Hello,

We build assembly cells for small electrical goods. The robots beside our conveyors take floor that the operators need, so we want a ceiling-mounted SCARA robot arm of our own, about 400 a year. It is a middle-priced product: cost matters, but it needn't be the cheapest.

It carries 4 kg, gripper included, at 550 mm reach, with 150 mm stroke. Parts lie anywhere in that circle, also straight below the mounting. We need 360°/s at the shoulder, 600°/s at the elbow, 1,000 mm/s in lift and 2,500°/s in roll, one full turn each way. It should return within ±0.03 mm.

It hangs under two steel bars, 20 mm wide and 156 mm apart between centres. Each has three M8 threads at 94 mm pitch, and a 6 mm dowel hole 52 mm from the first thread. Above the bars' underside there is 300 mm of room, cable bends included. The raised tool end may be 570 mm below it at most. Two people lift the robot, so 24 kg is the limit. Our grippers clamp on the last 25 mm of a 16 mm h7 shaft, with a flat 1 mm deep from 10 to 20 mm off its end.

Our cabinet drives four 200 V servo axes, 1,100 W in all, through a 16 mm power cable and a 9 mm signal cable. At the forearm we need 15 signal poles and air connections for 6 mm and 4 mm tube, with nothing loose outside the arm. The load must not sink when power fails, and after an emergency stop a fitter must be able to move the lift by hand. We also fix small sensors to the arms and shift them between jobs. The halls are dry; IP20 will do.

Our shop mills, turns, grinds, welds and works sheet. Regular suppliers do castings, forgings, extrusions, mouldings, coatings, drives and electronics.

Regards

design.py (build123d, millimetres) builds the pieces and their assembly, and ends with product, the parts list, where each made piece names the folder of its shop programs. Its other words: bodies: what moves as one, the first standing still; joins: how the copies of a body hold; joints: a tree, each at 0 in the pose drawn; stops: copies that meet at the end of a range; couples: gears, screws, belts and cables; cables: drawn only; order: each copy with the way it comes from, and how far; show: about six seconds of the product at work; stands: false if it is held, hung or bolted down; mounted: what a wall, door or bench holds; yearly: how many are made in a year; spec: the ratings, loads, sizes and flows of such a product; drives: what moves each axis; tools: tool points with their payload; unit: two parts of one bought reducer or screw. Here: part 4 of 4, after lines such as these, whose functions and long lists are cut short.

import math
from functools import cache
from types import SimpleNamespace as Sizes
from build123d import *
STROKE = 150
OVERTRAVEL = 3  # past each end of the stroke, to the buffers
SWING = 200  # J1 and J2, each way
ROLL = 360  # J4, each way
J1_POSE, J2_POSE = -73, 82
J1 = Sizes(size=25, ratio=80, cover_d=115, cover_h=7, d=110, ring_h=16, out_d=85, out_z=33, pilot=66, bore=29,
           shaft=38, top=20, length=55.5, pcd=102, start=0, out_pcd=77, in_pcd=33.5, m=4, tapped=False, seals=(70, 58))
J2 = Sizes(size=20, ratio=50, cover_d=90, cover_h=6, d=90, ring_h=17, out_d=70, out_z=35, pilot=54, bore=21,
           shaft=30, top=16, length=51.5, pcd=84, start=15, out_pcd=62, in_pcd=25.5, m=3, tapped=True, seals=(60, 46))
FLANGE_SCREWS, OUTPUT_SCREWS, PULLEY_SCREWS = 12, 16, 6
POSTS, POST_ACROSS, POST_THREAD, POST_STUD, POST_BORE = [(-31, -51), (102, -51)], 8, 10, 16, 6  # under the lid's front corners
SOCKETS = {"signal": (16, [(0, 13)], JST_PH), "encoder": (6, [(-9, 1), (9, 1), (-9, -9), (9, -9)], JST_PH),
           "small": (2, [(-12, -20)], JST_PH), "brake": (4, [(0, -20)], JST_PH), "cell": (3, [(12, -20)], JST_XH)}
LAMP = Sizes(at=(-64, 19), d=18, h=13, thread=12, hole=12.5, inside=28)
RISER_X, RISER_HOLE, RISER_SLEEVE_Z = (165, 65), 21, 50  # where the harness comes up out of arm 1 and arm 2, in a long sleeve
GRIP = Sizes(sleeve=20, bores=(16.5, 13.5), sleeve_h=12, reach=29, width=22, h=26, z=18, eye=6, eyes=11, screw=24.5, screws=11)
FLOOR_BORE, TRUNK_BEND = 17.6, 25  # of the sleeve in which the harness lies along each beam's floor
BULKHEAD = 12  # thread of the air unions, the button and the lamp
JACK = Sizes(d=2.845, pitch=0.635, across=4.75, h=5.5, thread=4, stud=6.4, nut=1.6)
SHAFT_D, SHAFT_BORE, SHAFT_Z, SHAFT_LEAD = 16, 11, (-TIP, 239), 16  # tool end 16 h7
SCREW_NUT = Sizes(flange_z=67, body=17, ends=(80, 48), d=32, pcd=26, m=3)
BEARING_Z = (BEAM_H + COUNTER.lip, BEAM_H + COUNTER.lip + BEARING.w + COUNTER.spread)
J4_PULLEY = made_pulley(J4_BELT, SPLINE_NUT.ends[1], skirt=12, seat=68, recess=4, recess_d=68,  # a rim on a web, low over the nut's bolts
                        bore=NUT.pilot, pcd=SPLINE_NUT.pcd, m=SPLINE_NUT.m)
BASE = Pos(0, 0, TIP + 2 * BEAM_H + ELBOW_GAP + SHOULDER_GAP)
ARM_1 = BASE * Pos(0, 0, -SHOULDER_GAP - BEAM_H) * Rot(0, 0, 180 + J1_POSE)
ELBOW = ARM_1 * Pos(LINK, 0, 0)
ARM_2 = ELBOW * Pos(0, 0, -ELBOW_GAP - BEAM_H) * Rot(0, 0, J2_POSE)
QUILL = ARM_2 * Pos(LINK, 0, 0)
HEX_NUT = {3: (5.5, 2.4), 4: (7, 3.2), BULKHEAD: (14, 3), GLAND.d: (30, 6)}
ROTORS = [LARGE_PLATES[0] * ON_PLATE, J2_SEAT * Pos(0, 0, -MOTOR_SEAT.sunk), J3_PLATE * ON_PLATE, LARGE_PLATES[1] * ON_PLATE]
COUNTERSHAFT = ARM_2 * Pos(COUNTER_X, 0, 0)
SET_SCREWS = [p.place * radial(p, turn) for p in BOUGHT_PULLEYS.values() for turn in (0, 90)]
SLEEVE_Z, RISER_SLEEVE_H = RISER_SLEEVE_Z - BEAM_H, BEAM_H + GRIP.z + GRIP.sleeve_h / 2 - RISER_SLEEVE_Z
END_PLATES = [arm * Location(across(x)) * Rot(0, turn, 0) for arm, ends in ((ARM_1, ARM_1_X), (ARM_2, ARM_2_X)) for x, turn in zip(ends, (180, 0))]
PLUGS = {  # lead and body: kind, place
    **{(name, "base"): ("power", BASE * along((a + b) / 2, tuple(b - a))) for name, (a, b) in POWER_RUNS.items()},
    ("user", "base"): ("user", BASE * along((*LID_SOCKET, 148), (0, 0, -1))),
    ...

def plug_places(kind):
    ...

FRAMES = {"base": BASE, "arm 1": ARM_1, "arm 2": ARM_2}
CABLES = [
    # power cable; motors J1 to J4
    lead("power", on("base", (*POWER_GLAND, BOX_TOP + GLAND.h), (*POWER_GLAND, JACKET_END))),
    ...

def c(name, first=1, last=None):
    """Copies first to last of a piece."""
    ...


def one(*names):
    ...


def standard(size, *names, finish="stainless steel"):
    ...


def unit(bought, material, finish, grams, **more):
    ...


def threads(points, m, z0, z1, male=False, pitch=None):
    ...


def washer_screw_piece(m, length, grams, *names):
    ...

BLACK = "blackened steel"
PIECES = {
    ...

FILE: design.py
    "Brake button": unit("panel push button 12 mm, momentary, two poles, normally open, 24 V 2 A", "stainless steel 304", "stainless steel", 6,
                         threads=threads([(0, 0)], BULKHEAD, 0, -12, True, 1)),
    "Drive lamp": unit("dome signal lamp 12 mm, LED, 24 V 0.5 W", "PC", "#d4d5d8 plastic", 8, threads=threads([(0, 0)], LAMP.thread, 0, 14, True, 1)),
    **{name: unit("panel nut M12 x 1", "brass", "nickel", 1.5, threads=threads([(0, 0)], BULKHEAD, 0, HEX_NUT[BULKHEAD][1], pitch=1))
       for name in ("Bulkhead nut", "Lamp nut")},
    "User socket": unit("D-sub panel socket DA-15, crimp contacts, 30 V 1 A", "steel", "nickel", 9),
    "Socket screw": unit("D-sub jack post (female screwlock) 4-40 UNC", "steel", "grey steel", 0.8,
                         threads=threads([(0, 0)], JACK.d, 0, -JACK.stud, True, JACK.pitch)
                         + threads([(0, 0)], JACK.d, JACK.h, JACK.h - JACK.thread, False, JACK.pitch)),
    "Socket nut": unit("small hexagon nut 4-40 UNC", "steel", "zinc steel", 0.2, threads=threads([(0, 0)], JACK.d, 0, JACK.nut, pitch=JACK.pitch)),
    **{f"{kind.capitalize()} socket": unit(f"JST {s.name} header with plug, {poles} poles, {s.amps} A", "PA66", "white plastic", 0.2 * poles)
       for kind, (poles, _, s) in SOCKETS.items()},
    "Cell holder": unit("battery holder 1 x AA with leads", "PP", "black plastic", 6),
    "Backup cell": {"bought": "CELL AA", "finish": "green plastic"},  # lithium thionyl chloride, 3.6 V
    "Power plug": unit("slim in-line plug pair, keyed and latched, 4 poles, 600 V 8.5 A", "PBT", "black plastic", 3),
    "Signal plug": unit("slim in-line plug pair, keyed and latched, 6 poles, 30 V 2 A", "PBT", "black plastic", 2),
    "Brake plug": unit("flat in-line plug pair, keyed and latched, 5 poles, 60 V 2 A", "PBT", "red plastic", 2),
    "User plug": unit("slim in-line plug pair, keyed and latched, 16 poles, 30 V 1 A", "PBT", "black plastic", 5),
    "Earth tag": unit("crimp ring terminal M4, for one or two leads of 1 mm2", "copper", "tin", 1),
    "Earth washer": unit("serrated lock washer DIN 6798 A M4", "spring steel", "zinc steel", 0.1),
    **{f"{axis} {kind} sleeve": unit(f"silicone wrap for a {bore} mm bundle, {length:g} long", "silicone", "grey rubber", round(grams * length, 1))
       for axis, bore, grams in zip(("J1", "J2"), GRIP.bores, (0.12, 0.2)) for kind, length in (("harness", GRIP.sleeve_h), ("riser", RISER_SLEEVE_H))},

    **{f"{axis} floor sleeve": unit(f"spiral wrap {GRIP.sleeve} x {FLOOR_BORE}, polyethylene, {length} long", "LDPE", "black plastic",
                                    round(0.06 * length, 1), flexible=True)
       for axis, length in zip(("J1", "J2"), [round(x + (math.pi - 2) * TRUNK_BEND) for x in RISER_X])},
    **{name: unit("cable tie 3.6 x 140, nylon, 180 N", "PA6", "white plastic", 0.6, flexible=True) for name in ("Harness tie", "Floor tie")},
    "Tie saddle": unit("cable tie saddle for an M3 screw, nylon", "PA6", "white plastic", 1),
    # fasteners
    # their washers spread the preload on the beams: 150 to 180 MPa under M5, 110 to 145 under M3
    **washer_screw_piece(5, 16, 4.2, "Arm 1 screw", "Arm 2 screw"), **washer_screw_piece(3, 20, 1.4, "J2 flange screw"),
    **standard("ISO4762 M3x16", "J1 pulley screw", "J2 pulley screw", "J3 pulley screw", finish=BLACK),
    **standard("ISO4762 M3x40", "J2 output screw", finish=BLACK),
    **standard("ISO4762 M4x8", "Earth screw", "Lid earth screw", "Box screw"),
    **standard("ISO4762 M4x10", "Board bracket screw", "Cell bracket screw", "Hood screw", "Small motor screw", "Bridge screw"),
    **standard("ISO4762 M4x12", "Cover screw", "Spline nut bolt", "Nut housing screw", "Small plate screw"),
    **standard("ISO4762 M4x12", "J4 pulley screw", finish=BLACK),
    **standard("ISO4762 M4x14", "Bearing housing screw"),
    **standard("ISO4762 M4x14", "Clamp screw", finish=BLACK),
    **standard("ISO4762 M4x16", "J1 output screw", finish=BLACK),
    **standard("ISO4762 M4x20", "Screw nut bolt", finish=BLACK),
    **standard("ISO4762 M4x25", "Collar screw", finish=BLACK),
    **standard("ISO4762 M4x35", "J1 flange screw", finish="zinc steel"),
    **standard("ISO4762 M3x10", "J4 brake screw"),
    **standard("ISO4762 M5x25", "Countershaft screw", finish=BLACK),
    **standard("ISO4762 M5x12", "Large motor screw", "Large plate screw"),
    **standard("ISO4762 M5x16", "J2 motor screw"),
    **standard("ISO4762 M5x20", "Rail foot screw", finish=BLACK),
    **standard("ISO4762 M5x30", "Rail screw", finish=BLACK),
    **standard("ISO7380 M3x6", "Board screw", "User panel screw", "Pointer screw", "Holder screw", "Grip screw", "Saddle screw"),
    **standard("ISO7380 M3x10", "Pipe screw"),
    **standard("ISO7380 M4x6", "Service panel screw"),
    **standard("ISO7380 M4x10", "End plate screw"),
    **standard("ISO7380 M5x8", "Lid screw"),
    **standard(f"ROD M5x{POST_STUD}", "Post stud", finish="zinc steel"),
    **standard("STUD M4x8", "Panel earth stud", finish="zinc steel"),
    **standard("ISO10642 M3x8", "Hatch screw"),
    **standard("ISO4026 M4x5", "Set screw", finish=BLACK),
    **standard("ISO4032 M3", "Holder nut"),
    **standard("ISO4032 M4", "Earth nut"),
    **standard("ISO7089 M4", "Small plate washer", "Bearing housing washer", "Hood washer", "Cover washer", "Tag washer"),
    **standard("ISO7089 M5", "Large plate washer"),
    **standard("ISO2338 4x10", "Dowel", finish="bright steel"),
    **standard("CLINCH M4", "Clinch nut", finish="zinc steel"),
    **standard("STANDOFF M3x6", "Board standoff", finish="zinc steel"),
    **standard("INSERT M3x4", "Cover insert", finish="brass"),
}

PLUG_NAMES = {"power": "Power plug", "user": "User plug", "signal": "Signal plug", "brake": "Brake plug", "air": "Air coupler"}


def plug_copies(body):
    """The in-line plugs on a body, the lowest first."""
    found = [(place.position.Z, f"{PLUG_NAMES[kind]}-{plug_places(kind).index(place) + 1}") for (_, on_body), (kind, place) in PLUGS.items() if on_body == body]
    return [name for _, name in sorted(found)]


BODIES = {
    "base": one("Mounting plate"),
    "J1 input": one("J1 wave generator", "J1 input pulley") + c("J1 pulley screw", 1, 6),
    "J1 rotor": one("J1 rotor", "J1 motor pulley") + c("Set screw", 1, 2),
    "arm 1": one("J1 circular spline", "J1 lower O-ring", "Shoulder housing", "Dowel", "Arm 1 beam", "Shoulder hatch", "Motor hood", "Drive lamp",
                 "Lamp nut", "J2 reducer cover", "J2 flexspline", "J2 upper O-ring", "J2 stator", "J2 encoder", "J2 belt", "J2 guide pipe",
                 "J2 harness sleeve", "J1 riser sleeve", "Motor seat")
    + c("J1 output screw", 1, 16) + c("Arm 1 screw", 1, 8) + c("Hood screw", 1, 4) + c("J2 flange screw", 1, 12)
    + c("J2 motor screw", 1, 4) + c("Large plate washer", 5, 8) + c("Large plate screw", 5, 8) + c("Pipe bridge", 2) + c("Bridge screw", 3, 4)
    + c("Pipe screw", 3, 4) + c("Grip bracket", 2, 3) + c("Grip screw", 3, 6) + c("Harness tie", 2, 3)
    + c("Zero pointer", 2) + c("Pointer screw", 3, 4) + c("End plate", 1, 2) + c("End plate screw", 1, 8) + c("Hatch screw", 1, 4)
    + c("Earth tag", 3, 4) + c("Earth washer", 3, 4) + c("Tag washer", 3, 4) + c("Earth screw", 3, 4) + c("Hood washer", 1, 4) + plug_copies("arm 1")
    + one("J1 floor sleeve", "Tie saddle", "Saddle screw", "Floor tie"),
    "J2 input": one("J2 wave generator", "J2 input pulley") + c("J2 pulley screw", 1, 6),
    "J2 rotor": one("J2 rotor", "J2 motor pulley") + c("Set screw", 3, 4),
    "arm 2": one("J2 circular spline", "J2 lower O-ring", "Elbow collar", "Column", "Arm 2 beam", "Elbow hatch", "Arm 2 cover", "User panel",
                 "Brake button", "Screw nut ring", "Nut seat", "J3 stator", "J3 brake", "J3 encoder", "J3 belt", "Spline nut ring", "Nut housing",
                 "J4 output belt", "Outer spacer", "Circlip", "Bearing housing", "J4 brake", "J4 stator", "J4 encoder", "J4 motor belt")
    + c("J4 brake screw", 1, 3)
    + c("J2 output screw", 1, 16) + c("Collar screw", 1, 8) + c("Arm 2 screw", 1, 8) + c("Cover screw", 1, 4) + c("Cover insert", 1, 4)
    + c("User panel screw", 1, 4) + c("Screw nut bolt", 1, 6) + c("Spline nut bolt", 1, 6) + c("Nut housing screw", 1, 5)
    + c("Screw nut ball row", 1, 2) + c("Spline nut ball row", 1, 2)
    + c("Bearing outer ring", 1, 2) + c("Bearing housing washer", 1, 4) + c("Bearing housing screw", 1, 4) + c("Small motor plate", 1)
    + c("Small motor screw", 1, 2) + c("Small plate washer", 1, 4) + c("Small plate screw", 1, 4) + c("Large motor plate", 2)
    + c("Large motor screw", 5, 8) + c("Large plate washer", 9, 12) + c("Large plate screw", 9, 12) + c("Dowel", 2) + c("Grip bracket", 4)
    + c("Grip screw", 7, 8) + c("Harness tie", 4) + c("End plate", 3, 4) + c("End plate screw", 9, 16)
    + c("Hatch screw", 5, 8) + c("Air union", 2) + c("Large air union", 2) + c("Bulkhead nut", 3, 5) + c("User socket", 2) + c("Socket screw", 3, 4)
    + c("Socket nut", 3, 4) + c("Earth tag", 5) + c("Earth washer", 5) + c("Earth screw", 5) + c("Earth tag", 7) + c("Earth washer", 7)
    + c("Tag washer", 5) + c("Tag washer", 7) + c("Earth nut", 2) + c("Cover washer", 1, 4) + plug_copies("arm 2")
    + one("J2 riser sleeve", "J2 floor sleeve", "Panel earth stud") + c("Tie saddle", 2) + c("Saddle screw", 2) + c("Floor tie", 2),
    "screw nut": one("Screw nut", "Screw nut pulley") + c("J3 pulley screw", 1, 6),
    "J3 rotor": one("J3 rotor", "J3 motor pulley") + c("Set screw", 5, 6),
    "spline nut": one("Spline nut", "Spline nut pulley") + c("J4 pulley screw", 1, 6),
    "countershaft": one("Countershaft", "Countershaft wheel", "Countershaft pinion", "Pulley spacer", "Inner spacer", "Countershaft washer",
                        "Countershaft screw", "J4 brake disc") + c("Bearing inner ring", 1, 2) + c("Set screw", 9, 12),
    "J4 rotor": one("J4 rotor", "J4 motor pulley") + c("Set screw", 7, 8),
    "shaft": one("Shaft", "Shaft circlip", "Stop collar", "Clamp screw", "Stop cap") + c("Buffer", 1, 2),
}


def upright(name, on, moves, place, kind="hinge", **more):
    return {"name": name, "type": kind, "on": on, "moves": moves, "at": list(place.position), "axis": [0, 0, 1], **more}


def belt_drive(follows, drive, follower, driver, belt):
    return {"follows": follows, "drive": drive, "between": one(follower, driver), "belt": f"{belt}-1"}


def way(place, *direction):
    """A direction of a place, in the product's frame."""
    return [round(v, 4) for v in (place * Pos(*(direction or (0, 0, 1)))).position - place.position]


ABOVE, BELOW = [0, 0, 1], [0, 0, -1]


def put(names, side, travel=40):
    return {"put": names, "from": side, "travel": travel}


def group(name, first, *steps):
    return {"group": name, "steps": [{"put": first}, *steps]}


def set_screws(first):
    return [put(c("Set screw", k), way(SET_SCREWS[k - 1]), 30) for k in (first, first + 1)]


def reducer_group(axis):
    return group(f"{axis} reducer", one(f"{axis} reducer cover", f"{axis} flexspline", f"{axis} circular spline", f"{axis} wave generator"),
                 put(one(f"{axis} upper O-ring"), ABOVE), put(one(f"{axis} lower O-ring"), BELOW),
                 put(one(f"{axis} input pulley"), ABOVE), put(c(f"{axis} pulley screw", 1, PULLEY_SCREWS), ABOVE))


def motor_steps(axis, plate, screws, first_set_screw):
    """A motor is built up on its plate and lowered onto its seat."""
    parts = one(f"{axis} stator", f"{axis} rotor", f"{axis} encoder") + (one("J3 brake") if axis == "J3" else [])
    return [group(f"{axis} motor", parts, put(plate, BELOW), put(screws, ABOVE, 120),
                  put(one(f"{axis} motor pulley"), BELOW), *set_screws(first_set_screw)),
            put([f"@{axis} motor"], ABOVE, 100)]


def tension_steps(size, k):
    """A cord round the motor is pulled with a force gauge, and its plate screwed down through the slots."""
    return [put(c(f"{size} plate washer", 4 * k - 3, 4 * k), ABOVE, 110), put(c(f"{size} plate screw", 4 * k - 3, 4 * k), ABOVE, 120)]


def riser_steps(axis, k):
    return [put(c("Grip bracket", k), ABOVE), put(c("Grip screw", 2 * k - 1, 2 * k), ABOVE), *tie_steps(one(f"{axis} riser sleeve"), k)]


def earth_steps(k, last, side=ABOVE, travel=40):
    return [put(names, side, travel) for names in (c("Earth washer", k), c("Earth tag", k), c("Tag washer", k), last)]


def pipe_steps(axis, k):
    return [group(f"{axis} pipe", c("Pipe bridge", k), put(one(f"{axis} guide pipe"), BELOW, 10), put(c("Pipe screw", 2 * k - 1, 2 * k), ABOVE),
                  put(c("Grip bracket", 2 * k - 1), ABOVE), put(c("Grip screw", 4 * k - 3, 4 * k - 2), ABOVE)),
            put([f"@{axis} pipe"], ABOVE, 180), put(c("Bridge screw", 2 * k - 1, 2 * k), ABOVE, 80)]


def tie_steps(sleeve, k, side=ABOVE, travel=40):
    """Sleeve and tie go round the harness once it is threaded"""
    return [put(sleeve, side, travel), {"put": c("Harness tie", k), "in_place": "tied"}]


def saddle_steps(arm, k):
    """Saddle and screw go in through the beam's open end."""
    return [{"put": c(name, k), "path": [[0, 0, 14], way(arm, -140, 0, 0)]} for name in ("Tie saddle", "Saddle screw")]


def floor_steps(axis, arm, k):
    """The sleeve is slid in from the beam's rear end, and tied through the hand hole."""
    return [put(one(f"{axis} floor sleeve"), way(arm, -1, 0, 0), 260), {"put": c("Floor tie", k), "in_place": "tied"}]


def belt_step(name):
    """An endless belt is laid in before the pipe or shaft that it runs round, and hooked over its flanged pulley when that comes."""
    return {"put": one(name), "in_place": "threaded"}


def user_steps(k, nuts):
    return [put(c("User socket", k), ABOVE), put(c("Socket screw", 2 * k - 1, 2 * k), ABOVE), put(c("Socket nut", 2 * k - 1, 2 * k), BELOW, 30),
            put(c("Air union", k) + c("Large air union", k), ABOVE), put(nuts, BELOW, 30)]


RIGHT, LEFT = [1, 0, 0], [-1, 0, 0]
SOCKET_COPIES = one("Signal socket", "Brake socket", "Small socket", "Cell socket") + c("Encoder socket", 1, 4)
# Screws that clamp only metal go in with medium threadlocker, but the earth screws dry. No liquid locker goes on or near plastic,
# for it cracks PC-ABS: the screws of hood, cover, user panel, guide pipes, saddles, board and cell holder come with a dry polyamide
# patch (DIN 267-28), and the nuts of lamp, glands, unions and button go on dry.
# Blackened cap screws are class 12.9 and take 2, 4.5 and 8 N m (M3, M4, M5), as do those of the J1 flange; stainless ones take
# 1, 2.5 and 5 N m, and 0.5 N m on or in plastic. The stop cap takes 20 N m and threadlocker, which cures before the cover goes on;
# the stop collar is drawn down onto its circlip before it is clamped.
# The belts are hooked on through the open ends of the beams, and drawn to 110 N (J1), 80 N (J2) and 60 N (J3);
# at J4 first the bearing housing to 230 N, then the motor to 150 N.
ORDER = [
    # base and J1
    {"put": one("Mounting plate")},
    reducer_group("J1"), put(["@J1 reducer"], BELOW, 60), put(c("J1 flange screw", 1, 12), BELOW, 50),
    put(c("Zero pointer", 1), BELOW), put(c("Pointer screw", 1, 2), BELOW),
    put(c("Motor rail", 1, 2), ABOVE), put(c("Rail screw", 1, 2), ABOVE), put(c("Rail foot screw", 1, 2), BELOW),
    *earth_steps(1, c("Earth screw", 1)), *earth_steps(2, c("Earth screw", 2)),
    belt_step("J1 belt"), *motor_steps("J1", c("Large motor plate", 1), c("Large motor screw", 1, 4), 1), *tension_steps("Large", 1),
    *pipe_steps("J1", 1), *tie_steps(c("J1 harness sleeve", 1), 1),
    group("board", one("Encoder board"), put(SOCKET_COPIES, RIGHT)),
    group("board on its bracket", one("Board bracket"), put(c("Board standoff", 1, 4), LEFT), put(["@board"], RIGHT), put(c("Board screw", 1, 4), RIGHT)),
    put(["@board on its bracket"], ABOVE, 100), put(c("Board bracket screw", 1, 2), ABOVE, 110),
    group("cell on its bracket", one("Cell bracket"), put(one("Cell holder"), RIGHT), put(c("Holder screw", 1, 2), RIGHT), put(c("Holder nut", 1, 2), LEFT)),
    put(["@cell on its bracket"], ABOVE, 100), put(c("Cell bracket screw", 1, 2), ABOVE, 110),
    # arm 1 and J2
    group("shoulder", one("Shoulder housing"), put(c("Dowel", 1), BELOW)), put(["@shoulder"], BELOW), put(c("J1 output screw", 1, 16), BELOW, 80),
    group("first beam", one("Arm 1 beam"), *saddle_steps(ARM_1, 1), put(one("Drive lamp"), BELOW),
          {"put": one("Lamp nut"), "path": [[0, 0, 24], way(ARM_1, -40, 0, 0)]}),
    put(["@first beam"], BELOW, 60), put(c("Arm 1 screw", 1, 8), BELOW, 80),
    put(c("Zero pointer", 2), BELOW), put(c("Pointer screw", 3, 4), BELOW),
    # the column is screwed to the J2 reducer on the bench, foot up, so that the screws drop into their holes
    reducer_group("J2"), group("column", one("Column"), put(one("Elbow collar"), ABOVE), put(c("Collar screw", 1, 8), ABOVE)),
    group("elbow", ["@J2 reducer"], put(["@column"], BELOW), put(c("J2 output screw", 1, 16), BELOW, 200), put(c("Dowel", 2), BELOW)),
    put(["@elbow"], BELOW, 60), put(c("J2 flange screw", 1, 12), ABOVE, 90),
    *earth_steps(3, c("Earth screw", 3)), *earth_steps(4, c("Earth screw", 4)),
    belt_step("J2 belt"), *pipe_steps("J2", 2), *motor_steps("J2", one("Motor seat"), c("J2 motor screw", 1, 4), 3), *tension_steps("Large", 2),
    *floor_steps("J1", ARM_1, 1), *riser_steps("J1", 2), *tie_steps(one("J2 harness sleeve"), 3),
    # arm 2
    group("spline nut", one("Spline nut", "Spline nut ring") + c("Spline nut ball row", 1, 2),
          put(one("Nut housing"), BELOW), put(c("Spline nut bolt", 1, 6), ABOVE)),
    group("countershaft bearings", one("Bearing housing"),
          put(c("Bearing inner ring", 1) + c("Bearing outer ring", 1), ABOVE), put(one("Outer spacer"), ABOVE), put(one("Inner spacer"), ABOVE),
          put(c("Bearing inner ring", 2) + c("Bearing outer ring", 2), ABOVE), put(one("Circlip"), ABOVE)),
    group("countershaft", one("Countershaft"), put(one("Countershaft wheel"), ABOVE, 70), *set_screws(9), put(one("Countershaft pinion"), BELOW),
          *set_screws(11), put(one("Pulley spacer"), ABOVE), put(["@countershaft bearings"], ABOVE), put(one("Countershaft washer"), ABOVE),
          put(one("J4 brake", "J4 brake disc"), ABOVE), put(c("J4 brake screw", 1, 3), ABOVE), put(one("Countershaft screw"), ABOVE)),
    group("screw spline", one("Shaft", "Screw nut", "Screw nut ring") + c("Screw nut ball row", 1, 2),
          put(one("Screw nut pulley"), BELOW, 130), put(c("J3 pulley screw", 1, 6), BELOW, 130)),
    group("second arm", one("Arm 2 beam"), *saddle_steps(ARM_2, 2), *earth_steps(5, c("Earth screw", 5)),
          put(["@spline nut"], BELOW, 50), put(c("Nut housing screw", 1, 5), BELOW),
          {"put": one("Spline nut pulley"), "path": [[0, 0, J4_PULLEY.skirt + 3], way(ARM_2, 100, 0, 0)]}, put(c("J4 pulley screw", 1, 6), ABOVE, 60),
          belt_step("J4 output belt"), belt_step("J4 motor belt"), put(["@countershaft"], ABOVE, 70),
          put(c("Bearing housing washer", 1, 4), ABOVE), put(c("Bearing housing screw", 1, 4), ABOVE),
          *motor_steps("J4", c("Large motor plate", 2), c("Large motor screw", 5, 8), 7), *tension_steps("Large", 3),
          belt_step("J3 belt"), *motor_steps("J3", one("Small motor plate"), c("Small motor screw", 1, 2), 5),
          put(one("Nut seat"), ABOVE), put(["@screw spline"], ABOVE, 200), put(c("Screw nut bolt", 1, 6), ABOVE, 60), *tension_steps("Small", 1),
          put(c("Buffer", 1), BELOW, 70), put(one("Stop collar"), BELOW, 60), put(one("Shaft circlip"), BELOW), put(one("Clamp screw"), way(QUILL, 0, 1, 0)),
          put(c("Buffer", 2), ABOVE), put(one("Stop cap"), ABOVE)),
    put(["@second arm"], BELOW, 60), put(c("Arm 2 screw", 1, 8), BELOW, 80), *floor_steps("J2", ARM_2, 2), *riser_steps("J2", 4),
    # harness and covers
    *[put([name], ABOVE) for body in FRAMES for name in plug_copies(body)],
    group("panel", one("User panel"), put(one("Panel earth stud"), ABOVE), *earth_steps(7, c("Earth nut", 2), BELOW),
          *user_steps(2, c("Bulkhead nut", 3, 4)), put(one("Brake button"), ABOVE), put(c("Bulkhead nut", 5), BELOW)),
    group("cover", one("Arm 2 cover"), put(c("Cover insert", 1, 4), ABOVE)),
    {"put": ["@cover"], "path": [[0, 0, 105], way(ARM_2, 35, 0, 0), [0, 0, 100]]},
    put(c("Cover washer", 3, 4), ABOVE, 130), put(c("Cover screw", 3, 4), ABOVE, 130),
    *[{"put": c(name, k), "path": [[0, 0, 20], way(ARM_2, 0, side * 80, 0)]} for k, side in ((1, -1), (2, 1)) for name in ("Cover washer", "Cover screw")],
    put(["@panel"], ABOVE), put(c("User panel screw", 1, 4), ABOVE),  # its leads are drawn up through the window and plugged first
    put(one("Motor hood"), ABOVE, 90), put(c("Hood washer", 1, 4), ABOVE, 90), put(c("Hood screw", 1, 4), ABOVE, 90),
    put(one("Shoulder hatch", "Elbow hatch"), BELOW), put(c("Hatch screw", 1, 8), BELOW),
    *[step for k, place in enumerate(END_PLATES, 1) for step in (put(c("End plate", k), way(place)), put(c("End plate screw", 4 * k - 3, 4 * k), way(place)))],
    put(c("Post stud", 1, 2), ABOVE), put(c("Lid post", 1, 2), ABOVE),
    group("lid", one("Box lid"), put(one("Power gland", "Signal gland"), ABOVE), put(c("Gland nut", 1, 2), BELOW),
          *user_steps(1, c("Bulkhead nut", 1, 2)), put(one("Lid earth screw"), ABOVE), *earth_steps(6, c("Earth nut", 1), BELOW)),
    put(["@lid"], ABOVE, 170), put(c("Box screw", 1, 3), ABOVE), put(c("Lid screw", 1, 2), ABOVE),
    group("wall", one("Box wall"), put(c("Clinch nut", 1, 4), LEFT, 20)), put(["@wall"], ABOVE, 210), put(c("Box screw", 4, 10), ABOVE),
    put(one("Backup cell"), RIGHT), put(one("Service panel"), RIGHT), put(c("Service panel screw", 1, 4), RIGHT),
]

product = {
    "name": "Ceiling-mounted SCARA robot, 4 kg, 550 mm",
    "yearly": 400,
    "pieces": PIECES,
    "bodies": BODIES,
    "joins": [
        ["Backup cell-1", "Cell holder-1", "snap"], ["Panel earth stud-1", "User panel-1", "press"],
        ["Dowel-1", "Shoulder housing-1", "press"], ["Dowel-2", "Column-1", "press"],
        *[[nut, "Box wall-1", "press"] for nut in c("Clinch nut", 1, 4)],
        *[[standoff, "Board bracket-1", "press"] for standoff in c("Board standoff", 1, 4)],
        *[[insert, "Arm 2 cover-1", "press"] for insert in c("Cover insert", 1, 4)],  # knurled, and melted in with a hot tip
        *[[socket, "Encoder board-1", "solder"] for socket in SOCKET_COPIES],
        *[[ring_, "Countershaft-1", "press"] for ring_ in c("Bearing inner ring", 1, 2)],
        ["Stop collar-1", "Shaft-1", "clamp"], ["Buffer-1", "Stop collar-1", "glue"], ["Buffer-2", "Stop cap-1", "glue"],
        *[[tie, other, "tie"] for others in (c("Grip bracket", 1, 4), one("J1 harness sleeve", "J1 riser sleeve", "J2 harness sleeve", "J2 riser sleeve"))
          for tie, other in zip(c("Harness tie", 1, 4), others)],
        *[[tie, other, "tie"] for others in (c("Tie saddle", 1, 2), one("J1 floor sleeve", "J2 floor sleeve"))
          for tie, other in zip(c("Floor tie", 1, 2), others)],
    ],
    "joints": [
        upright("J1", "base", "arm 1", BASE, range=[-SWING - J1_POSE, SWING - J1_POSE]),
        upright("J2", "arm 1", "arm 2", ELBOW, range=[-SWING - J2_POSE, SWING - J2_POSE]),
        upright("J4", "arm 2", "spline nut", QUILL, range=[-ROLL, ROLL]),
        upright("J3", "spline nut", "shaft", QUILL, "slide", range=[-STROKE - OVERTRAVEL, OVERTRAVEL]),
        upright("J1 input", "base", "J1 input", BASE),
        upright("J1 rotor", "base", "J1 rotor", ROTORS[0]),
        upright("J2 input", "arm 1", "J2 input", ELBOW),
        upright("J2 rotor", "arm 1", "J2 rotor", ROTORS[1]),
        upright("screw nut", "arm 2", "screw nut", QUILL * Pos(0, 0, SCREW_NUT.flange_z)),
        upright("J3 rotor", "arm 2", "J3 rotor", ROTORS[2]),
        upright("countershaft", "arm 2", "countershaft", COUNTERSHAFT * Pos(0, 0, BEARING_Z[0])),
        upright("J4 rotor", "arm 2", "J4 rotor", ROTORS[3]),
    ],
    "stops": [{"joint": "J3", "at": OVERTRAVEL, "between": ["Buffer-1", "Spline nut-1"]},
              {"joint": "J3", "at": -STROKE - OVERTRAVEL, "between": ["Buffer-2", "Screw nut-1"]}],
    "couples": [
        # the flexspline is held, so the output turns with the input, at the ratio plus one
        {"follows": "J1 input", "drive": "J1", "ratio": J1.ratio + 1, "between": one("J1 wave generator", "J1 circular spline"), "unit": True},
        {"follows": "J2 input", "drive": "J2", "ratio": J2.ratio + 1, "between": one("J2 wave generator", "J2 circular spline"), "unit": True},
        {"follows": "screw nut", "drive": "J3", "ratio": -360 / SHAFT_LEAD, "between": one("Screw nut", "Shaft"), "unit": True},
        belt_drive("J1 rotor", "J1 input", "J1 motor pulley", "J1 input pulley", "J1 belt"),
        belt_drive("J2 rotor", "J2 input", "J2 motor pulley", "J2 input pulley", "J2 belt"),
        belt_drive("J3 rotor", "screw nut", "J3 motor pulley", "Screw nut pulley", "J3 belt"),
        belt_drive("countershaft", "J4", "Countershaft pinion", "Spline nut pulley", "J4 output belt"),
        belt_drive("J4 rotor", "countershaft", "J4 motor pulley", "Countershaft wheel", "J4 motor belt"),
    ],
    "drives": [
        # (1.27 N m x 32/30 - 0.5 N m for the sealed unit's drag) x 81 x 0.92; the peak is the reducer's; 5830 rpm
        {"joint": "J1", "by": one("J1 stator", "J1 rotor"), "rated": 63, "peak": 137, "speed": 405},
        # (1.27 N m - 0.36 N m of drag) x 51 x 0.92 = 43 N m, held to the reducer's rating and peak; 5990 rpm
        {"joint": "J2", "by": one("J2 stator", "J2 rotor"), "rated": 25, "peak": 56, "speed": 705},
        # 0.32 N m x 30/22 on a 16 mm lead x 0.85; 5730 rpm; the brake holds 170 N against the 43 N of shaft and payload
        {"joint": "J3", "by": one("J3 stator", "J3 rotor"), "rated": 140, "peak": 420, "speed": 1120, "brake": True, "with": "J4"},
        # (0.64 N m - 0.05 N m for the motor's lip seal) x 60/26 x 54/22 x 0.95 = 3.2 N m; 2640 rpm.
        # Unpowered, the payload tries to screw the shaft down with 0.11 N m; the countershaft's brake holds 0.29 N m at the spline nut
        {"joint": "J4", "by": one("J4 stator", "J4 rotor"), "rated": 3.1, "peak": 9.3, "speed": 2800, "brake": True},
    ],
    "tools": [{"on": "Shaft-1", "at": list((QUILL * Pos(0, 0, SHAFT_Z[0])).position), "payload_kg": 4}],
    "cables": CABLES,
    "order": ORDER,
    "show": [
        {"move": {"J1": 50, "J2": -70}, "seconds": 1},
        {"move": {"J3": -140}, "seconds": 0.5},
        {"move": {"J3": 0}, "seconds": 0.5},
        {"move": {"J1": 150, "J2": 98, "J4": 180}, "seconds": 1.6},
        {"move": {"J3": -STROKE, "J4": 270}, "seconds": 0.6},
        {"move": {"J3": 0}, "seconds": 0.5},
        {"move": {"J1": 0, "J2": 0, "J4": 0}, "seconds": 1.4},
    ],
    "stands": False,
    "mounted": ["Mounting plate-1"],
    "spec": {"grams": 21000, "volts": 200, "watts": 1100, "ip": 20,
             "loads": [{"on": "Shaft-1", "newtons": 40, "way": BELOW, "at": list((QUILL * Pos(0, 0, SHAFT_Z[0])).position)}]},
}
